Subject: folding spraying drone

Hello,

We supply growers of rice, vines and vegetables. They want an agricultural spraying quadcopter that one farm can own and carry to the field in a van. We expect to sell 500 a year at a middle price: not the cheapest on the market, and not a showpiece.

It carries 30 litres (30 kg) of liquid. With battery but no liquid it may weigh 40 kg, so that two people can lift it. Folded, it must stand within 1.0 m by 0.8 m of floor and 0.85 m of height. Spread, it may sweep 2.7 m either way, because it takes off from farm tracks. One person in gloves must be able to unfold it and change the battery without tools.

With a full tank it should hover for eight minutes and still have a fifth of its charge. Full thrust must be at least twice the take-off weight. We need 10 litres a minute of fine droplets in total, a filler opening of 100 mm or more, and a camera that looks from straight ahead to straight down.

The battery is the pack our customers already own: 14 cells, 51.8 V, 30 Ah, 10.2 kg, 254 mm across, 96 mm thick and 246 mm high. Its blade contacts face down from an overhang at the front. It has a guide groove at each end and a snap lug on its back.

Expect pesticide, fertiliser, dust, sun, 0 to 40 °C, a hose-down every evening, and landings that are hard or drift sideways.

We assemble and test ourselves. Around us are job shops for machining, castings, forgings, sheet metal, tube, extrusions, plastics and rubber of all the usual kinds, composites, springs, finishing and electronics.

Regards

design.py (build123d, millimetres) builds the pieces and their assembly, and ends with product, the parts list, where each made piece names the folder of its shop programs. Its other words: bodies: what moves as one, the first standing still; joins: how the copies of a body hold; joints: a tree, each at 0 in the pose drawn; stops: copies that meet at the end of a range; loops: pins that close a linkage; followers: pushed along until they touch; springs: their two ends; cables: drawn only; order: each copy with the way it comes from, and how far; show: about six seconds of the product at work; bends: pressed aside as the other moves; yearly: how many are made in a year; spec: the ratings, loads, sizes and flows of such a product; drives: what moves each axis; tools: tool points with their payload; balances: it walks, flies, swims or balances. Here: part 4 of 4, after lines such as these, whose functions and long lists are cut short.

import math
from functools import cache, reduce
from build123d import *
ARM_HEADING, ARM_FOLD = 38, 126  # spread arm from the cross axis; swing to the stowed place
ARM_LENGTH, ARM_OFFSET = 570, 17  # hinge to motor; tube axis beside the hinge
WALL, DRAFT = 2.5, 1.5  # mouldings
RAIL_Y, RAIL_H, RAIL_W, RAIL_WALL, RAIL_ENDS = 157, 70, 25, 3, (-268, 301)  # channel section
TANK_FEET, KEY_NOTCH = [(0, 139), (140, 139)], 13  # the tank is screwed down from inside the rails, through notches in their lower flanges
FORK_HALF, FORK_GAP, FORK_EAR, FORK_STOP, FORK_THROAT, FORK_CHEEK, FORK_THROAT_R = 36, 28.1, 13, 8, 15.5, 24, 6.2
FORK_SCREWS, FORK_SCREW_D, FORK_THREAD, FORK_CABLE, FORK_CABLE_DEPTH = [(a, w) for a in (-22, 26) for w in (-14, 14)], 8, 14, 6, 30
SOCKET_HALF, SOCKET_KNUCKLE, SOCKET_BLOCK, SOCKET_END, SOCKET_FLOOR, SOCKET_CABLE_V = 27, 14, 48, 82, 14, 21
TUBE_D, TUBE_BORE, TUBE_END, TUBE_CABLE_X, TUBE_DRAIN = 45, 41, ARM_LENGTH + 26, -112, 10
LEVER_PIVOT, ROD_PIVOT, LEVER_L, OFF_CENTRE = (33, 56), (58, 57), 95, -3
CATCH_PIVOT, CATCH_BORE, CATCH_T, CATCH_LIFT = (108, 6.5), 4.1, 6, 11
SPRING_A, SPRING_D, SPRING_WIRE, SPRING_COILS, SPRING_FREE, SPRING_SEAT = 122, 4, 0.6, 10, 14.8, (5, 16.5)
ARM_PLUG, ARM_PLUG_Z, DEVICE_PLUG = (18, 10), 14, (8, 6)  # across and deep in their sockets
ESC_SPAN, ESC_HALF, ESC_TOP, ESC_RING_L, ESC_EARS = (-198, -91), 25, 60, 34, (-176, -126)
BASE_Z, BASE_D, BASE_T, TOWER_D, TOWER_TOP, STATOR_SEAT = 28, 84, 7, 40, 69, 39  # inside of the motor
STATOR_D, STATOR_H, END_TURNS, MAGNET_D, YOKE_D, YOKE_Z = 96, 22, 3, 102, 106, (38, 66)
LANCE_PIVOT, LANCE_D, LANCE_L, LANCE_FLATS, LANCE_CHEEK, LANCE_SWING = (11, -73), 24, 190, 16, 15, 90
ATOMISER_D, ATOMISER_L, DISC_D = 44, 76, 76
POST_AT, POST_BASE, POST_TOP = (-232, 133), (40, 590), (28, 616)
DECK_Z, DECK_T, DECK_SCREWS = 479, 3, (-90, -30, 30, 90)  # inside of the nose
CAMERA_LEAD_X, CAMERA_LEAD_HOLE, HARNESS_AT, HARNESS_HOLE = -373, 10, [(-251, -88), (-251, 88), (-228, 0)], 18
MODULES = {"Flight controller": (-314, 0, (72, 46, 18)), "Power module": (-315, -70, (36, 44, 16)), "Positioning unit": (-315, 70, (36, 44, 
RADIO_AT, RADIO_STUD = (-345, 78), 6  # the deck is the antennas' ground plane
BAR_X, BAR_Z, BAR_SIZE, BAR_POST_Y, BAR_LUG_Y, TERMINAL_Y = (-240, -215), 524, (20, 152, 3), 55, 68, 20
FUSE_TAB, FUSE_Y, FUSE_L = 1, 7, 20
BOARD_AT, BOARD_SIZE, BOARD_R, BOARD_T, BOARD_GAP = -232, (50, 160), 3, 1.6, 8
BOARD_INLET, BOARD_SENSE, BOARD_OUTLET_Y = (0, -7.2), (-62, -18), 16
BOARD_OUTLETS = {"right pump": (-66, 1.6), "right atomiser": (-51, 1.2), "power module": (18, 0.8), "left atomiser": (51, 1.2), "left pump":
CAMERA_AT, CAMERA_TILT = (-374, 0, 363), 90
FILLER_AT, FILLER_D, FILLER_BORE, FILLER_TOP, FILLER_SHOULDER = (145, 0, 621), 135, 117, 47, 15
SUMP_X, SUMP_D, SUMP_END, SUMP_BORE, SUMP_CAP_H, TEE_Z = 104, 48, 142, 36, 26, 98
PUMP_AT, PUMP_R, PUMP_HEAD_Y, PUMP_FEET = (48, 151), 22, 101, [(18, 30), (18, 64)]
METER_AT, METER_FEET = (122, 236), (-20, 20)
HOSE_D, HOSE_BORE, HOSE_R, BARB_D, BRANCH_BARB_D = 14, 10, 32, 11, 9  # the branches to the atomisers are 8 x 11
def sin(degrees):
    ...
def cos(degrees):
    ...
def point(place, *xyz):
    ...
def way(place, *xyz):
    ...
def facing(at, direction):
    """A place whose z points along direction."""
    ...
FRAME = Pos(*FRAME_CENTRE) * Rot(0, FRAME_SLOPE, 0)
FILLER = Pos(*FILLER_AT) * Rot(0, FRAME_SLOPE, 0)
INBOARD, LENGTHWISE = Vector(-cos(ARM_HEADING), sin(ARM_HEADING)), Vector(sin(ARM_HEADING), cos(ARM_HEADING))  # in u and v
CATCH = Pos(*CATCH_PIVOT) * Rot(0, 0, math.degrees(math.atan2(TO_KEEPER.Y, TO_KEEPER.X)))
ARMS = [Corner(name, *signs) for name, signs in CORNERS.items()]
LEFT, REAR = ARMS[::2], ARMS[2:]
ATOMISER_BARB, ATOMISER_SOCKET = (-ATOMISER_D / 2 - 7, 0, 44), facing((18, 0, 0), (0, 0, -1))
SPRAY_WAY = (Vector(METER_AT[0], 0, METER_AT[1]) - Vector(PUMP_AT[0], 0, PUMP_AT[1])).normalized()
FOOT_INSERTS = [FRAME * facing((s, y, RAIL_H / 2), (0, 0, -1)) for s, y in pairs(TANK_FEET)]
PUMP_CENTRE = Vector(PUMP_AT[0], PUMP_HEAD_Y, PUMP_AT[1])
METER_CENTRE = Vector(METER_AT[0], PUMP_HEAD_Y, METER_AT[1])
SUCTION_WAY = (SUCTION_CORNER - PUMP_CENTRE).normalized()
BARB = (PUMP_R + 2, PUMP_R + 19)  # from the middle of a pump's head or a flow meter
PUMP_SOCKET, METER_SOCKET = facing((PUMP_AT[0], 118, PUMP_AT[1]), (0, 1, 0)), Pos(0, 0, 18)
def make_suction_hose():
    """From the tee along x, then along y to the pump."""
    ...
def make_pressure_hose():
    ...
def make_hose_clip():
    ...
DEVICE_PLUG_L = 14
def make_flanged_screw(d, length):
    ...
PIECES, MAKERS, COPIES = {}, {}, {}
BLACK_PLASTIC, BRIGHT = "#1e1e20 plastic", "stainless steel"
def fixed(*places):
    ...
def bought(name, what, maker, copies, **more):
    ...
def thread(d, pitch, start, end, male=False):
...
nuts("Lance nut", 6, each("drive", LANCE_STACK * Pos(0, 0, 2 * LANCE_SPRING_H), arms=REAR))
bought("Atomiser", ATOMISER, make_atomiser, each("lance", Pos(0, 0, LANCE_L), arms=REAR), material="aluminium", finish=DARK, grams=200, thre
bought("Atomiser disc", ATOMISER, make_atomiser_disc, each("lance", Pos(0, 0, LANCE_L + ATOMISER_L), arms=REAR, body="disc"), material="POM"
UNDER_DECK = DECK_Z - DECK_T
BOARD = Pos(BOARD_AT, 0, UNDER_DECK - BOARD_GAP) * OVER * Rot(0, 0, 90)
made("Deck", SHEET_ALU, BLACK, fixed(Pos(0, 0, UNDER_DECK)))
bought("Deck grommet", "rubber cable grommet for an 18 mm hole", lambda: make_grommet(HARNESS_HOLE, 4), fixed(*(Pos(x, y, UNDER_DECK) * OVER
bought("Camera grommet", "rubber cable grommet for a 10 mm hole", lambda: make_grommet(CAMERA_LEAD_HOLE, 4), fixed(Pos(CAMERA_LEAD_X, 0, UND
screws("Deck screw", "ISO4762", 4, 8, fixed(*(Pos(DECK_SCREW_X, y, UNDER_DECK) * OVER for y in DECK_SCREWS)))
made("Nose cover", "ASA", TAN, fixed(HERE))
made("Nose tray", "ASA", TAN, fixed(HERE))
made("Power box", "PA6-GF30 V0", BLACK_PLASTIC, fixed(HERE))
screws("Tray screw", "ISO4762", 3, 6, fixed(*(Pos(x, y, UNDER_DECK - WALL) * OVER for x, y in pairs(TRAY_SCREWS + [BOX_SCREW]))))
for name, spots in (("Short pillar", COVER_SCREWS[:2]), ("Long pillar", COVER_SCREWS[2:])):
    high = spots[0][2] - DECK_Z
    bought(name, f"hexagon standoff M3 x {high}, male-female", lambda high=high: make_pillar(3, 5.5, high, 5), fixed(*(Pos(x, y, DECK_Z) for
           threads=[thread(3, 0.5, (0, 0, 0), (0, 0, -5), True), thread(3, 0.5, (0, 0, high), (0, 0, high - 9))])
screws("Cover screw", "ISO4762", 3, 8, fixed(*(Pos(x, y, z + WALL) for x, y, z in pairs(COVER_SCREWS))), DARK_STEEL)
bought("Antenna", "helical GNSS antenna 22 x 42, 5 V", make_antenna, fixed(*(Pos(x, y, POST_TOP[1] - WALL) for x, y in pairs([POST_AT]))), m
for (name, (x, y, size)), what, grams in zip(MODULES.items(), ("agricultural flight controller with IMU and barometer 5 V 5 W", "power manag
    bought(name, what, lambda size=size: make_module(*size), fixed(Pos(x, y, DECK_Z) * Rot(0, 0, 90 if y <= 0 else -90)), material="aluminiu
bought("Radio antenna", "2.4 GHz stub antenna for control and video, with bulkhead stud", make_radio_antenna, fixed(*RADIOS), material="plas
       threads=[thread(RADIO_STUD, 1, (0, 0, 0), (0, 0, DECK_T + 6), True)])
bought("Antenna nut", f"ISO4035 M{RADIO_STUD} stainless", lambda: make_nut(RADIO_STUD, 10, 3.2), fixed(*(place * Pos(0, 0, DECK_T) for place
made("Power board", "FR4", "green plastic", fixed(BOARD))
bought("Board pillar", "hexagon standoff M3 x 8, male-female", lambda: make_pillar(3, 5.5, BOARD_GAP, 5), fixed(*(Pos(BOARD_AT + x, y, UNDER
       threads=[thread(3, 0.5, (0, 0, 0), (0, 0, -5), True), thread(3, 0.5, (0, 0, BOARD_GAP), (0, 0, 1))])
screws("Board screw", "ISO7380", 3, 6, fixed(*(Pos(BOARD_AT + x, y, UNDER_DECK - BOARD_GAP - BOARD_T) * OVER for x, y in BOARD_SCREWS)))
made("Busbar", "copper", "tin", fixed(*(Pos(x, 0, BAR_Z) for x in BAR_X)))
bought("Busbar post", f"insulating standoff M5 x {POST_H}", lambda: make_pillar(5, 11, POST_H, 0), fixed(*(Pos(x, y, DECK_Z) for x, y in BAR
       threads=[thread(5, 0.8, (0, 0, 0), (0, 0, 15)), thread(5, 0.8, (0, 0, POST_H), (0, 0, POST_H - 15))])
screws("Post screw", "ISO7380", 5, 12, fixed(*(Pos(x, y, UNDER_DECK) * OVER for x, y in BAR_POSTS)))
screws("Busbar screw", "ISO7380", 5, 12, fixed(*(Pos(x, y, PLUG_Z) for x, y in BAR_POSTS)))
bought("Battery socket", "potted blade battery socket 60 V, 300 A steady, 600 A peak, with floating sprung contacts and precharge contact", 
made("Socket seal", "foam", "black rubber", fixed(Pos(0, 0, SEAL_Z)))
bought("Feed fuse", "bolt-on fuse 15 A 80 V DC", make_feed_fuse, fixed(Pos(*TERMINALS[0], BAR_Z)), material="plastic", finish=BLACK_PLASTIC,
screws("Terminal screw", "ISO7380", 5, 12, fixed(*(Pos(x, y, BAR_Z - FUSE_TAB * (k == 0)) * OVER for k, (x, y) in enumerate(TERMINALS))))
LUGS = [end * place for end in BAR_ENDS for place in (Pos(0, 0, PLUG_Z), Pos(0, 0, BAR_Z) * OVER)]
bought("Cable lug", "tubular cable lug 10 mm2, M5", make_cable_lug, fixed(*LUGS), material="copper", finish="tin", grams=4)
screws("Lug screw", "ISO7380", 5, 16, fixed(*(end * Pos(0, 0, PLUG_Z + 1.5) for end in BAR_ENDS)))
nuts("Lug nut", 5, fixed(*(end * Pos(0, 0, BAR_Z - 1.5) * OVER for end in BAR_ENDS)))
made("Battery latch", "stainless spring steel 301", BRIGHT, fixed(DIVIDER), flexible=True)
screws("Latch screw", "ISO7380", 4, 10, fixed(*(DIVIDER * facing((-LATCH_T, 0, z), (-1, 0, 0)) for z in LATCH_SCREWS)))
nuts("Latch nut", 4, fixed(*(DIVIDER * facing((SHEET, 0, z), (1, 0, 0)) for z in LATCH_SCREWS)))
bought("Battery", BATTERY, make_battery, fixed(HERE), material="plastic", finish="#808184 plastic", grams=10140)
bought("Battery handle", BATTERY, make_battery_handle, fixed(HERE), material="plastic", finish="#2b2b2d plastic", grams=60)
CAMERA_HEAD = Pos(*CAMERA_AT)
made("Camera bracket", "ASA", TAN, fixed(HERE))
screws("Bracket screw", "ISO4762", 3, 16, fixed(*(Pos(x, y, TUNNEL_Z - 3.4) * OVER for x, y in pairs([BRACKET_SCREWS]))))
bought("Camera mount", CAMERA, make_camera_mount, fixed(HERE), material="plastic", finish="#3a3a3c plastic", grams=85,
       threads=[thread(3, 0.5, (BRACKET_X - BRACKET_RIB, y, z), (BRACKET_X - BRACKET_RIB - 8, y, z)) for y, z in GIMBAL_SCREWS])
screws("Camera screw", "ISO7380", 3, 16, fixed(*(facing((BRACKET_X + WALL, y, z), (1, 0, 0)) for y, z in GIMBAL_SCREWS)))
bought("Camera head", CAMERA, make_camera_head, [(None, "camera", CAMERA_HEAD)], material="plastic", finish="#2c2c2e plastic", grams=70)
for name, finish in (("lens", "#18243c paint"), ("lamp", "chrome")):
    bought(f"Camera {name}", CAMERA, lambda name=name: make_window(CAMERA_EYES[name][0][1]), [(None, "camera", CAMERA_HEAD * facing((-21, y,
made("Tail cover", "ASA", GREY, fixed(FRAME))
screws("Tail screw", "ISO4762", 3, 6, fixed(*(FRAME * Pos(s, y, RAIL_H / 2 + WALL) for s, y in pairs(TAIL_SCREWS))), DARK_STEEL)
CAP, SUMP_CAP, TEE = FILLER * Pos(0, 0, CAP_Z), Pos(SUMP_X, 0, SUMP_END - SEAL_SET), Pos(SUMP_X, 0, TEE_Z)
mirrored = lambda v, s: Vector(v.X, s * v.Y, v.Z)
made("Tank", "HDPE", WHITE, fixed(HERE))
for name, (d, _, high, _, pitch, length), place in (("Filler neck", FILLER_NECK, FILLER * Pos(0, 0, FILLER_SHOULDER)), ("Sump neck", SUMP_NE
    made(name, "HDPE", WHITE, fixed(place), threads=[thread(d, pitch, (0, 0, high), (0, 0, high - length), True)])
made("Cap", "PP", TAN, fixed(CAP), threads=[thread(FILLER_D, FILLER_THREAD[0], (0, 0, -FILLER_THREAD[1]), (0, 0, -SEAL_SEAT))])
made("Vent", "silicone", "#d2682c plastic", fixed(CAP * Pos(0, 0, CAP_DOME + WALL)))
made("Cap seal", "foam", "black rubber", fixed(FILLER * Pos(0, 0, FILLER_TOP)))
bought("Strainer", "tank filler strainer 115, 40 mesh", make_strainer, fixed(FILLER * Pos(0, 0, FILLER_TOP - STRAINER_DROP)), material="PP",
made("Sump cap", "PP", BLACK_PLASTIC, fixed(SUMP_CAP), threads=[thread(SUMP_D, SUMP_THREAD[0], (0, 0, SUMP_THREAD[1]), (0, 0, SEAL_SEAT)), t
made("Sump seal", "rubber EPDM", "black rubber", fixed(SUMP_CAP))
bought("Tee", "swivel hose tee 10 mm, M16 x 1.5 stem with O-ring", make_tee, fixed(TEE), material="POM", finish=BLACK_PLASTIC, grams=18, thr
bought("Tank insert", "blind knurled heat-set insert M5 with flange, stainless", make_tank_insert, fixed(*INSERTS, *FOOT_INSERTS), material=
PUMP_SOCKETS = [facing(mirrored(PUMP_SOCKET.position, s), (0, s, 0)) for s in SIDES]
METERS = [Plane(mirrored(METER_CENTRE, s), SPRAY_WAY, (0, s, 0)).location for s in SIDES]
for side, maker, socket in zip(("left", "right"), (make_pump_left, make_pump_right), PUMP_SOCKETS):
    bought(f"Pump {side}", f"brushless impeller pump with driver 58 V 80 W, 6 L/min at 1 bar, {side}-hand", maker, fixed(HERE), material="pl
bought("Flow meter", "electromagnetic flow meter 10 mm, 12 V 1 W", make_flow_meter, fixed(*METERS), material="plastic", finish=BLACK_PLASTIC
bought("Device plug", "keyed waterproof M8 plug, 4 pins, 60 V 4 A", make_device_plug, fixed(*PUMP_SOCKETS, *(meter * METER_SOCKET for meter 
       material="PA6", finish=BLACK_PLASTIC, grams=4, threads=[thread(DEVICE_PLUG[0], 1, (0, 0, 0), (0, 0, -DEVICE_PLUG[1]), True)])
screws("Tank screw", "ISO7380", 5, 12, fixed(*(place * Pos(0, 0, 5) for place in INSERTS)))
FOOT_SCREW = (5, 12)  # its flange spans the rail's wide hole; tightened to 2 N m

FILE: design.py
bought("Tank foot screw", "flanged button head socket screw ISO 7380-2 M5 x 12, stainless", lambda: make_flanged_screw(*FOOT_SCREW), fixed(*(place * Pos(0, 0, RAIL_WALL) for place in FOOT_INSERTS)),
       material="stainless steel", finish=BRIGHT, threads=[thread(FOOT_SCREW[0], 0.8, (0, 0, 0), (0, 0, -FOOT_SCREW[1]), True)])
HOSE = {"material": "silicone", "finish": "clear", "tube": HOSE_D}
bought("Suction hose", "clear silicone hose 10 x 14", make_suction_hose, fixed(*(Plane(TEE.position, (0, s, 0), Vector(0, s, 0).cross(-SUCTION_WAY)).location for s in SIDES)), grams=12, **HOSE)
bought("Pressure hose", "clear silicone hose 10 x 14, short", make_pressure_hose, fixed(*(facing(mirrored(PUMP_CENTRE, s) + SPRAY_WAY * (BARB[0] + 0.5), SPRAY_WAY) for s in SIDES)), grams=6, **HOSE)
CLIP_SEATS = [(Vector(SUMP_X, 24, TEE_Z), Vector(0, 1, 0)), (PUMP_CENTRE + SUCTION_WAY * 32, SUCTION_WAY), (PUMP_CENTRE + SPRAY_WAY * 33, SPRAY_WAY), (METER_CENTRE - SPRAY_WAY * 33, SPRAY_WAY)]
bought("Hose clip", "spring band hose clip 14", make_hose_clip, fixed(*(Plane(mirrored(at, s), (Vector(0, s, 0) if not along.Y else Vector(-1, 0, 0)).cross(along), along).location for s in SIDES for at, along in CLIP_SEATS)),
       material="spring steel", finish="chrome", grams=1.7, flexible=True)

if __name__ == "__main__":
    assembly = Compound(children=[
        *copies("Rail left"),  # Rail left
        *copies("Rail right"),  # Rail right
        *copies("Front beam"),  # Front beam
        *copies("Front fitting left"),  # Front fitting left
        *copies("Front fitting right"),  # Front fitting right
        *copies("Rear beam"),  # Rear beam
        *copies("Rear fitting left"),  # Rear fitting left
        *copies("Rear fitting right"),  # Rear fitting right
        *copies("Beam screw"),  # Beam screw
        *copies("Divider"),  # Divider
        *copies("Window grommet"),  # Window grommet
        *copies("Fork A"),  # Fork A
        *copies("Fork B"),  # Fork B
        *copies("Fork screw"),  # Fork screw
        *copies("Fork dowel"),  # Fork dowel
        *copies("Grommet"),  # Grommet
        *copies("Divider screw"),  # Divider screw
        *copies("Divider nut"),  # Divider nut
        *copies("Stow clip"),  # Stow clip
        *copies("Clip screw"),  # Clip screw
        *copies("Clip nut"),  # Clip nut
        *copies("Battery guide"),  # Battery guide
        *copies("Guide screw"),  # Guide screw
        *copies("Leg socket A"),  # Leg socket A
        *copies("Leg socket B"),  # Leg socket B
        *copies("Leg screw"),  # Leg screw
        *copies("Skid bolt"),  # Skid bolt
        *copies("Skid nut"),  # Skid nut
        *copies("Skid left"),  # Skid left
        *copies("Skid right"),  # Skid right
        *copies("Brace"),  # Brace
        *copies("Brace end"),  # Brace end
        *copies("Brace bolt"),  # Brace bolt
        *copies("Brace screw"),  # Brace screw
        *copies("Brace nut"),  # Brace nut
        *copies("Foot guard"),  # Foot guard
        *copies("Guard screw"),  # Guard screw
        *copies("Guard nut"),  # Guard nut
        *copies("Socket"),  # Socket
        *copies("Hinge bush"),  # Hinge bush
        *copies("Hinge bolt"),  # Hinge bolt
        *copies("Hinge nut"),  # Hinge nut
        *copies("Socket grommet"),  # Socket grommet
        *copies("Sleeve"),  # Sleeve
        *copies("Arm tube front left"),  # Arm tube front left
        *copies("Arm tube front right"),  # Arm tube front right
        *copies("Arm tube rear left"),  # Arm tube rear left
        *copies("Arm tube rear right"),  # Arm tube rear right
        *copies("Liner"),  # Liner
        *copies("Tube grommet"),  # Tube grommet
        *copies("Tube bolt"),  # Tube bolt
        *copies("Tube nut"),  # Tube nut
        *copies("Catch ring"),  # Catch ring
        *copies("Keeper screw"),  # Keeper screw
        *copies("Lever"),  # Lever
        *copies("Lever bolt"),  # Lever bolt
        *copies("Lever nut"),  # Lever nut
        *copies("Grip"),  # Grip
        *copies("Grip screw"),  # Grip screw
        *copies("Catch"),  # Catch
        *copies("Catch pin"),  # Catch pin
        *copies("Catch spring"),  # Catch spring
        *copies("Trunnion"),  # Trunnion
        *copies("Latch rod"),  # Latch rod
        *copies("Clevis"),  # Clevis
        *copies("Rod nut"),  # Rod nut
        *copies("Clevis bolt"),  # Clevis bolt
        *copies("Clevis nut"),  # Clevis nut
        *copies("Saddle"),  # Saddle
        *copies("Strap"),  # Strap
        *copies("Mount pin"),  # Mount pin
        *copies("Collar"),  # Collar
        *copies("Mount plate"),  # Mount plate
        *copies("Clamp screw"),  # Clamp screw
        *copies("Motor screw"),  # Motor screw
        *copies("Controller"),  # Controller
        *copies("Arm plug"),  # Arm plug
        *copies("Controller screw"),  # Controller screw
        *copies("Controller nut"),  # Controller nut
        *copies("Motor base"),  # Motor base
        *copies("Bearing outer ring"),  # Bearing outer ring
        *copies("Bearing inner ring"),  # Bearing inner ring
        *copies("Bearing spacer"),  # Bearing spacer
        *copies("Circlip"),  # Circlip
        *copies("Bell spacer"),  # Bell spacer
        *copies("Stator"),  # Stator
        *copies("Magnet ring"),  # Magnet ring
        *copies("Yoke"),  # Yoke
        *copies("Bell"),  # Bell
        *copies("Shaft"),  # Shaft
        *copies("Shaft washer"),  # Shaft washer
        *copies("Shaft screw"),  # Shaft screw
        *copies("Pod A"),  # Pod A
        *copies("Pod B"),  # Pod B
        *copies("Pod screw"),  # Pod screw
        *copies("Keel screw"),  # Keel screw
        *copies("Hub"),  # Hub
        *copies("Hub screw"),  # Hub screw
        *copies("Hub plate"),  # Hub plate
        *copies("Blade bush"),  # Blade bush
        *copies("Blade washer"),  # Blade washer
        *copies("Blade bolt"),  # Blade bolt
        *copies("Blade CCW"),  # Blade CCW
        *copies("Blade core CCW"),  # Blade core CCW
        *copies("Blade CW"),  # Blade CW
        *copies("Blade core CW"),  # Blade core CW
        *copies("Lance bracket"),  # Lance bracket
        *copies("Lance screw"),  # Lance screw
        *copies("Lance"),  # Lance
        *copies("Lance bolt"),  # Lance bolt
        *copies("Lance spring"),  # Lance spring
        *copies("Lance nut"),  # Lance nut
        *copies("Atomiser"),  # Atomiser
        *copies("Atomiser disc"),  # Atomiser disc
        *copies("Deck"),  # Deck
        *copies("Deck grommet"),  # Deck grommet
        *copies("Camera grommet"),  # Camera grommet
        *copies("Deck screw"),  # Deck screw
        *copies("Nose cover"),  # Nose cover
        *copies("Nose tray"),  # Nose tray
        *copies("Power box"),  # Power box
        *copies("Tray screw"),  # Tray screw
        *copies("Short pillar"),  # Short pillar
        *copies("Long pillar"),  # Long pillar
        *copies("Cover screw"),  # Cover screw
        *copies("Antenna"),  # Antenna
        *copies("Flight controller"),  # Flight controller
        *copies("Power module"),  # Power module
        *copies("Positioning unit"),  # Positioning unit
        *copies("Receiver"),  # Receiver
        *copies("Radio antenna"),  # Radio antenna
        *copies("Antenna nut"),  # Antenna nut
        *copies("Power board"),  # Power board
        *copies("Board pillar"),  # Board pillar
        *copies("Board screw"),  # Board screw
        *copies("Busbar"),  # Busbar
        *copies("Busbar post"),  # Busbar post
        *copies("Post screw"),  # Post screw
        *copies("Busbar screw"),  # Busbar screw
        *copies("Battery socket"),  # Battery socket
        *copies("Socket seal"),  # Socket seal
        *copies("Feed fuse"),  # Feed fuse
        *copies("Terminal screw"),  # Terminal screw
        *copies("Cable lug"),  # Cable lug
        *copies("Lug screw"),  # Lug screw
        *copies("Lug nut"),  # Lug nut
        *copies("Battery latch"),  # Battery latch
        *copies("Latch screw"),  # Latch screw
        *copies("Latch nut"),  # Latch nut
        *copies("Battery"),  # Battery
        *copies("Battery handle"),  # Battery handle
        *copies("Camera bracket"),  # Camera bracket
        *copies("Bracket screw"),  # Bracket screw
        *copies("Camera mount"),  # Camera mount
        *copies("Camera screw"),  # Camera screw
        *copies("Camera head"),  # Camera head
        *copies("Camera lens"),  # Camera lens
        *copies("Camera lamp"),  # Camera lamp
        *copies("Tail cover"),  # Tail cover
        *copies("Tail screw"),  # Tail screw
        *copies("Tank"),  # Tank
        *copies("Filler neck"),  # Filler neck
        *copies("Sump neck"),  # Sump neck
        *copies("Cap"),  # Cap
        *copies("Vent"),  # Vent
        *copies("Cap seal"),  # Cap seal
        *copies("Strainer"),  # Strainer
        *copies("Sump cap"),  # Sump cap
        *copies("Sump seal"),  # Sump seal
        *copies("Tee"),  # Tee
        *copies("Tank insert"),  # Tank insert
        *copies("Pump left"),  # Pump left
        *copies("Pump right"),  # Pump right
        *copies("Flow meter"),  # Flow meter
        *copies("Device plug"),  # Device plug
        *copies("Tank screw"),  # Tank screw
        *copies("Tank foot screw"),  # Tank foot screw
        *copies("Suction hose"),  # Suction hose
        *copies("Pressure hose"),  # Pressure hose
        *copies("Hose clip"),  # Hose clip
    ])


# ================================================================ joints, cables and order of assembly
def hinge(name, on, place, axis=UP, **more):
    return {"name": name, "type": "hinge", "on": on, "moves": name, "at": place.position, "axis": way(place, *axis), **more}


def fork(c):
    return one("Fork A" if c.hand > 0 else "Fork B", c)


def blade(c, shot="Blade"):
    return f"{shot} CCW" if c.hand > 0 else f"{shot} CW"


def blade_shots(c):
    return zip(names(blade(c), c), names(blade(c, "Blade core"), c))


def leg_socket(c):
    return "Leg socket B" if c.hand > 0 else "Leg socket A"


BLADE_SWING = (-90, 90)  # from stowed to straight
JOINTS, JOINS = [hinge("camera", "frame", CAMERA_HEAD, (0, -1, 0), range=[0, CAMERA_TILT])], []
for c in ARMS:
    n, tube = c.name, f"Arm tube {c.name}"
    spread = {f"{n} arm": ARM_FOLD}
    JOINTS += [hinge(f"{n} arm", "frame", c.hinge, range=[0, ARM_FOLD], holds_by=[one("Stow clip", c), one("Catch ring", c)]),
               hinge(f"{n} lever", "frame", c.lever, range=[0, c.throw]), hinge(f"{n} rod", f"{n} lever", c.lever * Pos(LEVER_L, 0)),
               hinge(f"{n} catch", f"{n} lever", c.lever * CATCH, range=[0, CATCH_LIFT]),
               hinge(f"{n} rotor", f"{n} arm", c.rotor * Pos(0, 0, STATOR_SEAT), (0, 0, c.hand), after={**spread, **{f"{n} blade {k}": swing for k, swing in enumerate(BLADE_SWING, 1)}})]
    JOINTS += [hinge(f"{n} blade {k}", f"{n} rotor", place, range=sorted((0, 2 * swing)), after=spread, holds_by=[washer, copy])
               for k, (place, swing, washer, copy) in enumerate(zip(c.blades, BLADE_SWING, names("Blade washer", c), names(blade(c), c)), 1)]
    JOINS += [[one("Grommet", c), fork(c), "press"]] + [[bush, one("Socket", c), "press"] for bush in names("Hinge bush", c)] + [[ring, one("Motor base", c), "glue"] for ring in names("Bearing outer ring", c)]
    JOINS += [[skin, core, "overmould"] for skin, core in blade_shots(c)]
    JOINS += [[ring, one("Shaft", c), "press"] for ring in names("Bearing inner ring", c)] + [[dowel, fork(c), "press"] for dowel in names("Fork dowel", c)] + [[grommet, one(tube), "press"] for grommet in names("Tube grommet", c)]
    JOINS += [[one(a, c), one(b, c), how] for a, b, how in (("Socket grommet", "Socket", "press"), ("Catch ring", tube, "clamp"), ("Saddle", tube, "clamp"), ("Strap", tube, "clamp"), ("Mount pin", "Strap", "press"),
                                                            ("Arm plug", "Controller", "press"), ("Liner", tube, "glue"), ("Sleeve", "Socket", "glue"),
                                                            ("Catch pin", "Lever", "press"), ("Sleeve", tube, "glue"), ("Stator", "Motor base", "glue"), ("Magnet ring", "Yoke", "glue"), ("Yoke", "Bell", "glue"), ("Shaft", "Bell", "press"))]
for c in REAR:
    JOINTS += [hinge(f"{c.name} lance", f"{c.name} arm", c.lance, (0, -1, 0), range=[0, LANCE_SWING], after={f"{c.name} arm": ARM_FOLD}, holds_by=[one("Lance bracket", c), one("Lance", c)]),
               hinge(f"{c.name} disc", f"{c.name} lance", c.lance * Pos(0, 0, LANCE_L + ATOMISER_L))]
JOINS += [[f"{end} beam-1", f"{end} fitting {side}-1", "glue"] for end in ("Front", "Rear") for side in ("left", "right")]  # structural epoxy
JOINS += [[guard, f"Skid {side}-1", "clamp"] for guard, side in zip(names("Foot guard"), ("left", "left", "right", "right"))]
JOINS += [[antenna, "Nose cover-1", "glue"] for antenna in names("Antenna")] + [[one(module), "Deck-1", "glue"] for module in MODULES] + [[grommet, "Deck-1", "press"] for grommet in names("Deck grommet") + names("Camera grommet")]
JOINS += [[insert, "Tank-1", "press"] for insert in names("Tank insert")] + [[grommet, "Divider-1", "press"] for grommet in names("Window grommet")]
JOINS += [["Battery-1", guide, "rests"] for guide in names("Battery guide")] + [["Battery-1", "Battery latch-1", "snap"], ["Vent-1", "Cap-1", "snap"], ["Filler neck-1", "Tank-1", "weld"], ["Sump neck-1", "Tank-1", "weld"]]
for k, side in enumerate(("left", "right")):
    suction, pressure, pump = names("Suction hose")[k], names("Pressure hose")[k], f"Pump {side}-1"
    JOINS += [[clip, hose, "clamp"] for clip, hose in zip(names("Hose clip")[4 * k:], (suction, suction, pressure, pressure))]
    JOINS += [[suction, "Tee-1", "press"], [suction, pump, "press"], [pressure, pump, "press"], [pressure, names("Flow meter")[k], "press"]]

BODIES = {"frame": []}

for piece, places in COPIES.items():
    for name, (_, body, _) in zip(names(piece), places):
        BODIES.setdefault(body, []).append(name)


def cable(d, finish, stations):
    """Stations (body, point); the cable runs through each along the line of its neighbours."""
    spots = [Vector(p) for _, p in stations]
    steps = [(b - a).normalized() for a, b in zip(spots, spots[1:])]
    return {"d": d, "finish": finish, "through": [[body, p, (a + b).normalized()] for (body, _), p, a, b in zip(stations, spots, steps[:1] + steps, steps + steps[-1:])]}


def on(body, place, *points):
    return [(body, point(place, *p)) for p in points]


def in_frame(side, *points):
    return [("frame", Vector(x, side * y, z)) for x, y, z in points]


INTO_BAY = [(-200, 133), (-178, 142), (-136, 143), (-104, 132)]  # along the rail and across: between the battery guide's bosses, and through the divider's window
PAST_SCREWS = [(-48, 136), (TANK_FEET[0][0] - 8, 148.5), (TANK_FEET[0][0] + 8, 148.5), (48, 136), (TANK_FEET[1][0] - 25, 148.5), (TANK_FEET[1][0] + 10, 148.5), (188, 134)]  # inside the clips' nuts, outside the tank's screws


def along_rail(side, out, up, onward=PAST_SCREWS):
    return on("frame", FRAME, *((s, side * (y + out), up) for s, y in INTO_BAY + onward))


def into_arm(c, out, up):
    """Through the rail and the fork, round the knuckle and past the tube bolts. The leads run in one braided sleeve, and lie loose in the tube:
    as the arm spreads, their bow passes through the socket's mouth into the bore, and the tube takes the 40 mm that are over."""
    w, arm, bow, lane = up * c.hand, f"{c.name} arm", 22 + out, ARM_OFFSET + max(8 + out, 5)
    return (on("frame", c.pad, (FORK_CABLE + out, -w, 20), (FORK_CABLE + out, -w, -8)) + on("frame", c.hinge, (FORK_STOP - 4, SOCKET_CABLE_V + out, w), (bow * cos(20), bow * sin(20), w))
            + on(arm, c.arm, (50, lane, w), (90, lane, w), (ARM_LENGTH - 180, ARM_OFFSET + out, w)))


def to_controller(c, out, up):
    route = ([] if c.end < 0 else along_rail(c.side, min(max(-out, 0), 3.5), up)) + into_arm(c, out, up)
    return route + on(f"{c.name} arm", c.drive, (TUBE_CABLE_X - 22 - up, out, up - 8), (TUBE_CABLE_X - up, out, ARM_PLUG_Z - 4), (TUBE_CABLE_X - up, out, ARM_PLUG_Z))


def from_board(side, outlet, lane):
    """Up through the deck and over the power box's wall."""
    plug = on("frame", BOARD, *((BOARD_OUTLETS[outlet][0], BOARD_OUTLET_Y, z) for z in (10, 24)))
    return plug + in_frame(side, (-252, 78 + lane, 440), (-254, 88 + lane, 456), (-252, 88 + lane, 474), (-253, 90 + lane, 490), (-252, 103, 506 + lane / 2), (-238, 122, 507))


def from_controller(side):
    return in_frame(side, (-314, 36, 488), (-304, 43, 504), (-294, 42, 529), (-278, 40, 535), (-262, 44, 528), (-258, 68, 513), (-254, 100, 513), (-238, 116, 512))


# Supply rails
#   51.8 V (58.8 V full), 160 A hovering, 540 A for seconds at full thrust: battery, blade socket, two busbars. Lifting the battery isolates the aircraft;
#     the radio's kill switch disarms the controllers, and each stops when its signal is lost.
#   Rotor motors, 4 x 40 A hovering, 135 A peak: speed controllers (150 A peak), each on two 8 AWG leads from the busbars to its plug; three phase leads to the stator;
#     throttle and telemetry by a signal lead from the flight controller.
#   51.8 V, 7 A: from two terminal screws, through a 15 A fuse on the plus bar, to the varnished power board. Its fused outlets feed two pumps (1.6 A each), two atomisers (1.2 A each) and the power module (0.8 A); a tap gives the flight controller the voltage.
#     Each pump and atomiser has its driver built in, which a signal lead from the flight controller starts, sets and stops; the atomiser's also opens its valve.
#   12 V, 2 A: power module, to the receiver (with two antennas under the deck) and on to the camera, and through the flight controller to the flow meters.
#   5 V, 3 A: power module, to the flight controller and on to the positioning unit and its antennas.
# The small plugs at the board and the avionics units, the sleeving and the ties are left out
RED, BLACK_LEAD = "red rubber", "black rubber"
CABLES = []
for c in ARMS:
    arm, lugs = f"{c.name} arm", LUGS[(c.side > 0) * 2 + (c.end > 0)::4]
    for lug, finish, up in zip(lugs, (RED, BLACK_LEAD), (3.6, -3.6)):
        under_cover = in_frame(c.side, (-210, 128, 505 + up)) if c.end > 0 else []
        CABLES += [cable(6.3, finish, on("frame", lug, (19, 0, 3.5), (30, 0, 3.5)) + under_cover + to_controller(c, 1.5, up))]
    CABLES += [cable(3, BLACK_LEAD, from_controller(c.side) + to_controller(c, -4.5, 0))]
    CABLES += [cable(4, BLACK_LEAD, on(arm, c.drive, (ESC_SPAN[1], y, 30.3), (-70, y, 30.3), (-48, y, 30.3), (-41, y, 31.5), (-37, y, STATOR_SEAT - END_TURNS))) for y in (-4.4, 0, 4.4)]
for c in REAR:
    s, hand, arm, lance = c.side, c.name.split()[1], f"{c.name} arm", f"{c.name} lance"
    out, pump_plug, meter_plug = c.hand, PUMP_SOCKETS[s > 0], METERS[s > 0] * METER_SOCKET
    down_the_tank = lambda x: along_rail(s, 0, -11, [(x - 45, 130)]) + in_frame(s, (x, 129, 420), (x, 129, 380), (x, 131, 290))
    into_plug = lambda body, plug, x=0: on(body, plug, (x, 0, DEVICE_PLUG_L + 6), (x, 0, DEVICE_PLUG_L))
    to_pump = lambda x: down_the_tank(20 + x) + in_frame(s, (36 + x, 134, 200), (PUMP_AT[0] + x - 4, 146, PUMP_AT[1] + 14)) + into_plug("frame", pump_plug)
    # The atomiser's leads cross the lance's pivot on its axis, and the hose bows round the arm's hinge: neither changes its length as the joint moves
    to_atomiser = lambda up, y: (along_rail(s, 3, 7.5 + up) + into_arm(c, 7, up)
                                 + on(arm, c.drive, (TUBE_CABLE_X - 14, y, -7), (TUBE_CABLE_X, y, -15), (TUBE_CABLE_X + 1, y, -28), (-94, out * 8 + y, -44), (-16, out * 24, up - 50), (LANCE_PIVOT[0], out * (29 + up), LANCE_PIVOT[1]))
                                 + on(lance, c.lance, (-4 - up, out * 18, 36), (14 + up, out * 8, 130)) + into_plug(lance, c.lance * Pos(0, 0, LANCE_L) * ATOMISER_SOCKET, y))
    CABLES += [cable(4, BLACK_LEAD, from_board(s, f"{hand} pump", 0) + to_pump(0)), cable(2, BLACK_LEAD, from_controller(s) + to_pump(4))]
    CABLES += [cable(3, BLACK_LEAD, from_board(s, f"{hand} atomiser", 4) + to_atomiser(0, -1)), cable(2, BLACK_LEAD, from_controller(s) + to_atomiser(2.6, 1.6))]
    CABLES += [cable(3, BLACK_LEAD, from_controller(s) + down_the_tank(70) + in_frame(s, (METER_AT[0] - 10, 147, METER_AT[1] + 12)) + into_plug("frame", meter_plug))]
    outlet, under = mirrored(METER_CENTRE, s), -55 * c.hand  # the branch hose bends with arm and lance, so it is drawn as a cable, without its clips
    round_hinge = on("frame", c.hinge, (0, 0, under), (17, -25, under)) + on(arm, c.arm, (75, 10, under))
    CABLES += [cable(11, "clear", [("frame", outlet + SPRAY_WAY * BARB[1]), ("frame", outlet + SPRAY_WAY * 60)] + in_frame(s, (165, 150, 322), (195, 184, 345)) + round_hinge
                     + on(arm, c.drive, (-390, -out * 10, -43), (-300, -out * 8, -29), (-200, -out * 12, -32), (-70, -out * 18, -40), (10, -out * 24, -44), (44, -out * 10, -62))
                     + on(lance, c.lance, (-22, 0, -22), (-30, 0, 20), (ATOMISER_BARB[0], 0, 120), (ATOMISER_BARB[0], 0, LANCE_L + ATOMISER_BARB[2])))]
FEED_STARTS = ([(BAR_X[0], FUSE_Y, BAR_Z - FUSE_L), (BAR_X[0] + 1, FUSE_Y - 1, BAR_Z - FUSE_L - 6)], [(BAR_X[1], TERMINAL_Y, BAR_Z - 3), (BAR_X[1], TERMINAL_Y - 4, BAR_Z - 16)])
CABLES += [cable(3.5, finish, in_frame(1, *start, (BOARD_AT - y, 0, DECK_Z + 6), (BOARD_AT - y, 0, UNDER_DECK - BOARD_GAP))) for start, y, finish in zip(FEED_STARTS, BOARD_INLET, (RED, BLACK_LEAD))]
CABLES += [cable(2, BLACK_LEAD, in_frame(s, (-356, 14, DECK_Z + 12), (-355, 22, 500), (-349, 66, 502), (*RADIO_AT, 494), (*RADIO_AT, DECK_Z + 6))) for s in SIDES]

CABLES += [cable(3.5, RED, from_board(-1, "power module", -4)[:-2] + in_frame(-1, (-256, 92, 508), (-262, 93, 529), (-278, 92, 535), (-294, 86, 529), (-304, 76, 508), (-310, 70, 495)))]
CABLES += [cable(2, BLACK_LEAD, on("frame", BOARD, (*BOARD_SENSE, 6), (*BOARD_SENSE, 20)) + in_frame(1, (-238, 76, 442), (-252, 84, 456), (-251, 84, 478), (-254, 80, 500), (-263, 62, 530), (-278, 50, 538), (-294, 32, 530), (-310, 20, 497)))]
CABLES += [cable(3, BLACK_LEAD, in_frame(1, *route)) for route in (
    [(-320, -52, 487), (-320, -36, 488)], [(-320, 52, 487), (-320, 36, 488)], [(-347, 0, 486), (-337, 0, 488)], [(-337, -60, 488), (-348, -36, 488), (-356, -22, 485)],
    [(-365, 0, 486), (CAMERA_LEAD_X, 0, 484), (CAMERA_LEAD_X, 0, 474), (CAMERA_LEAD_X, 0, 460)])]
CABLES += [cable(2.5, BLACK_LEAD, in_frame(1, (-310, 70 + s * 8, 495), (-299, s * 20 + 50, 533), (-276, s * 80, 548), (-250, s * 118, 552), (POST_AT[0], s * POST_AT[1], 560), (POST_AT[0], s * POST_AT[1], POST_TOP[1] - WALL - 42))) for s in SIDES]


def put(piece, corner=None, travel=40, toward=UP, **more):
    """A step for each copy, which comes from the side given in its own coordinates."""
    return [{"put": [name], "from": way(place, *toward), "travel": travel, **more} for name, (c, _, place) in zip(names(piece), COPIES[piece]) if corner in (None, c)]


def first(*copies):
    return [{"put": list(copies)}]


def group(name, steps, direction, travel):
    return [{"group": name, "steps": steps}, {"put": [f"@{name}"], "from": direction, "travel": travel}]


def motor_steps(c):
    up = way(c.drive, *UP)
    lower, upper = ({"put": list(rings), "from": -up, "travel": 50} for rings in zip(names("Bearing outer ring", c), names("Bearing inner ring", c)))
    bearings = [upper, *put("Bearing spacer", c, 40, DOWN), lower, *put("Circlip", c, 20, DOWN), *put("Bell spacer", c, 15)]
    rotor = first(one("Bell", c)) + put("Shaft", c, 60) + put("Yoke", c, 40, DOWN) + put("Magnet ring", c, 40, DOWN)
    return first(one("Motor base", c)) + bearings + put("Stator", c) + group(f"{c.name} bell", rotor, up, 50) + put("Shaft washer", c, 20) + put("Shaft screw", c, 30)


def arm_steps(c):
    along = (1, 0, 0)
    tube = first(one(f"Arm tube {c.name}")) + put("Liner", c, 75, DOWN)
    steps = first(one("Socket", c)) + put("Hinge bush", c, 20) + put("Socket grommet", c, 80) + put("Sleeve", c, 70, along) + group(f"{c.name} tube", tube, way(c.arm, *along), 150) + put("Tube bolt", c, 75) + put("Tube nut", c, 15)
    steps += put("Catch ring", c, 450) + put("Keeper screw", c, 25) + put("Collar", c, 240, along) + put("Tube grommet", c, 8) + put("Saddle", c)
    steps += group(f"{c.name} strap", first(one("Strap", c)) + put("Mount pin", c, 20, DOWN), way(c.drive, *DOWN), 40) + put("Clamp screw", c) + put("Mount plate", c)
    steps += group(f"{c.name} motor", motor_steps(c), way(c.drive, *UP), 30) + put("Motor screw", c, 50)
    steps += group(f"{c.name} controller", first(one("Controller", c)) + put("Arm plug", c, 15, DOWN), way(c.drive, *UP), 60) + put("Controller screw", c) + put("Controller nut", c, 15)
    steps += put("Pod A", c, 70, (0, 1, 0)) + put("Pod B", c, 70, (0, -1, 0)) + put("Pod screw", c)
    if c.end < 0:
        return steps + put("Keel screw", c, 15)
    lance = first(one("Lance", c)) + [{"put": [one("Atomiser", c), one("Atomiser disc", c)], "from": way(c.lance, *UP), "travel": 20}] + put("Device plug", c, 10)
    return steps + put("Lance bracket", c, 20, DOWN) + put("Lance screw", c, 60) + group(f"{c.name} lance", lance, way(c.lance, *UP), 30) + put("Lance bolt", c) + [{"put": [disc], "from": way(c.drive, 0, -1, 0), "travel": 20} for disc in names("Lance spring", c)] + put("Lance nut", c, 15)


def latch_steps(c):
    link = first(one("Latch rod", c)) + put("Rod nut", c, 15, DOWN) + put("Clevis", c, 15, (-1, 0, 0))
    steps = first(one("Lever", c)) + put("Catch spring", c, 25, DOWN) + [{"put": [one("Catch", c)], "from": way(c.lever, 0, -1, 0), "travel": 30}] + put("Catch pin", c, 30) + put("Trunnion", c, 30)
    return steps + group(f"{c.name} link", link, way(c.rod, -1, 0, 0), 20) + put("Grip", c, 30, (0, 1, 0)) + put("Grip screw", c, 15)


def propeller_steps(c):
    washers, up = put("Blade washer", c, 20), way(c.rotor, *UP)
    blades = [step for skin, core in blade_shots(c) for step in group(skin.lower(), first(core) + [{"put": [skin], "from": up, "travel": 15}], up, 15)]
    return put("Hub", c, 20) + put("Hub screw", c, 20) + put("Blade bush", c, 20) + washers[:2] + blades + washers[2:] + put("Hub plate", c, 15) + put("Blade bolt", c, 35)


def skid_steps(side, name):
    corners, steps = [c for c in ARMS if c.side == side], first(f"{name}-1")
    steps += [{"put": [guard], "along": f"{name}-1"} for guard in names("Foot guard")[side + 1:side + 3]] + put("Guard screw")[side + 1:side + 3] + put("Guard nut", travel=15)[side + 1:side + 3]
    for c in corners:
        steps += [{"put": [one(leg_socket(c), c)], "from": way(c.stub, *DOWN), "travel": 50}] + put("Skid bolt", c, 50) + put("Skid nut", c, 15)
    return steps


RAIL_UP = way(FRAME, *UP)
ORDER = first("Rail left-1")
for k, end in enumerate(("Front", "Rear")):
    member = first(f"{end} beam-1") + put(f"{end} fitting left", None, 30, (0, -1, 0)) + put(f"{end} fitting right", None, 30, (0, 1, 0)) + put("Beam screw", travel=15)[2 * k:2 * k + 2]
    ORDER += group(f"{end.lower()} cross member", member, (0, 1, 0), 40)
ORDER += put("Divider", None, 40, (0, 1, 0)) + put("Rail right", None, 40, (0, 1, 0))
ORDER += put("Divider screw") + put("Divider nut", travel=20) + put("Battery latch", None, 20, (-1, 0, 0)) + put("Latch screw", travel=15) + put("Latch nut", travel=15)
for c in ARMS:
    ORDER += group(f"{c.name} fork", first(fork(c)) + put("Fork dowel", c, 15), way(c.pad, *DOWN), 30)
ORDER += put("Fork screw") + put("Grommet", travel=25) + put("Window grommet", travel=8)
ORDER += put("Battery guide") + put("Guide screw") + put("Stow clip", None, 30, (1, 0, 0)) + put("Clip screw", travel=21) + put("Clip nut", travel=45)
GEAR = group("brace", first("Brace-1") + put("Brace end", None, 30, DOWN) + put("Brace screw") + put("Brace nut", travel=15), UP, 10)[:1] + first("@brace")
GEAR += group("left skid", skid_steps(-1, "Skid left"), (0, -1, 0), 30) + group("right skid", skid_steps(1, "Skid right"), (0, 1, 0), 30) + put("Brace bolt", travel=50)
ORDER += group("landing gear", GEAR, -RAIL_UP, 60) + put("Leg screw", travel=22)
SUPPLY = first("Battery socket-1") + put("Busbar", None, 20, DOWN) + put("Feed fuse", None, 20, DOWN) + put("Terminal screw") + put("Cable lug", travel=10) + put("Lug screw", travel=20) + put("Lug nut", travel=15)
DECK = first("Deck-1") + put("Deck grommet", travel=6) + put("Camera grommet", travel=6) + put("Busbar post") + put("Post screw") + put("Board pillar") + put("Power board") + put("Board screw") + put("Radio antenna", None, 15, DOWN) + put("Antenna nut", travel=10) + [step for module in MODULES for step in put(module)]
ORDER += [{"group": "deck", "steps": DECK}, {"put": ["@deck"], "path": [[0, 0, -90]]}] + put("Deck screw") + put("Short pillar") + put("Long pillar")
ORDER += put("Power box", None, 90, DOWN) + [{"put": ["Nose tray-1"], "path": [(0, 0, -40), (-160, 0, 0)]}] + put("Tray screw", travel=70)
CAMERA_UNIT = [{"put": [name for part in ("mount", "head", "lens", "lamp") for name in names(f"Camera {part}")]}] + put("Camera bracket", None, 20, (1, 0, 0)) + put("Camera screw")
ORDER += group("camera", CAMERA_UNIT, DOWN, 40) + put("Bracket screw")
# The arms' leads are drawn through the forks and along the open rails, and bolted to the busbars before cover and tank go on
for c in ARMS:
    outboard = way(c.hinge, *-INBOARD)
    ORDER += group(f"{c.name} arm", arm_steps(c) + (propeller_steps(c) if c in REAR else []), outboard, 160) + put("Hinge bolt", c, 90) + put("Hinge nut", c, 16)
    ORDER += group(f"{c.name} latch", latch_steps(c), outboard, 60) + put("Lever bolt", c, 50) + put("Lever nut", c, 12) + put("Clevis bolt", c, 20) + put("Clevis nut", c, 10)
ORDER += group("supply", SUPPLY, UP, 50) + put("Busbar screw") + put("Socket seal", travel=20)
ORDER += group("cover", first("Nose cover-1") + put("Antenna", None, 120, DOWN), UP, 100) + put("Cover screw") + put("Tail cover") + put("Tail screw")
TANK = first("Tank-1") + put("Tank insert", travel=20) + put("Filler neck", travel=10) + put("Sump neck", travel=10) + put("Sump seal", None, 20, DOWN) + put("Sump cap", None, 40, DOWN) + put("Tee", None, 20, DOWN) + put("Pump left", None, 30, DOWN) + put("Pump right", None, 30, DOWN)
TANK += put("Pressure hose", travel=20) + put("Flow meter", None, 40, (1, 0, 0)) + put("Tank screw") + [{"put": [hose], "in_place": "threaded"} for hose in names("Suction hose")] + [{"put": [clip], "in_place": "opened"} for clip in names("Hose clip")]
TANK += put("Strainer", travel=70) + put("Cap seal") + group("cap", first("Cap-1") + put("Vent", travel=15), RAIL_UP, 40)
ORDER += group("tank", TANK, UP, 480) + put("Tank foot screw", travel=90) + put("Device plug", travel=10)[:4]
ORDER += propeller_steps(ARMS[0]) + propeller_steps(ARMS[1])
ORDER += [{"put": ["Battery-1", "Battery handle-1"], "from": UP, "travel": 320}]

product = {
    "name": "Folding spraying quadcopter",
    "yearly": 500,
    "pieces": PIECES,
    "bodies": BODIES,
    "joins": JOINS,
    "joints": JOINTS,
    "stops": [{"joint": f"{c.name} arm", "at": ARM_FOLD, "between": [one("Socket", c), fork(c)]} for c in ARMS],
    "loops": [{"between": [f"{c.name} rod", f"{c.name} arm"], "at": c.rod.position, "axis": way(c.hinge, *UP)} for c in ARMS],
    "followers": [{"joint": f"{c.name} catch", "between": [one("Catch", c), one("Keeper screw", c)], "toward": -1} for c in ARMS],
    "bends": [[one("Stow clip", c), one("Catch ring", c)] for c in ARMS],
    "springs": [{"copy": one("Catch spring", c), "from": [f"{c.name} catch", point(c.lever, SPRING_A, SPRING_SEAT[0])], "to": [f"{c.name} lever", point(c.lever, SPRING_A, SPRING_SEAT[1])]} for c in ARMS],
    "drives": [{"joint": f"{c.name} rotor", "by": [one("Stator", c), one("Magnet ring", c)], "rated": 8, "peak": 15, "speed": 22800} for c in ARMS]
    + [{"joint": f"{c.name} disc", "by": [one("Atomiser", c), one("Atomiser disc", c)], "rated": 0.04, "peak": 0.1, "speed": 72000} for c in REAR]
    + [{"joint": "camera", "by": ["Camera mount-1", "Camera head-1"], "rated": 0.15, "peak": 0.3, "speed": 90}],
    "tools": [{"on": "Tank-1", "at": [70, 0, 470], "payload_kg": 30}],
    "balances": True,
    "cables": CABLES,
    "order": ORDER,
    "show": [{"move": {f"{c.name} arm": ARM_FOLD for c in ARMS}, "seconds": 2}, {"move": {f"{c.name} lever": c.lock for c in ARMS}, "seconds": 0.5},
             {"move": {**{f"{c.name} blade {k}": swing for c in ARMS for k, swing in enumerate(BLADE_SWING, 1)}, **{f"{c.name} lance": LANCE_SWING for c in REAR}}, "seconds": 1.5},
             {"move": {**{f"{c.name} rotor": 720 for c in ARMS}, **{f"{c.name} disc": 720 for c in REAR}, "camera": 45}, "seconds": 2.5, "steady": True}],
    "spec": {"grams": 35000, "volts": 51.8, "watts": 8300,
             "loads": [{"on": "Hub-1", "newtons": 355, "way": way(ARMS[0].rotor, *UP)}],  # full thrust
             "flows": [{"of": "water", "bar": 0.05, "in": point(FILLER, 0, 0, FILLER_TOP - 5), "out": METER_CENTRE + SPRAY_WAY * (BARB[1] - 3), "bore": 6}]},
}
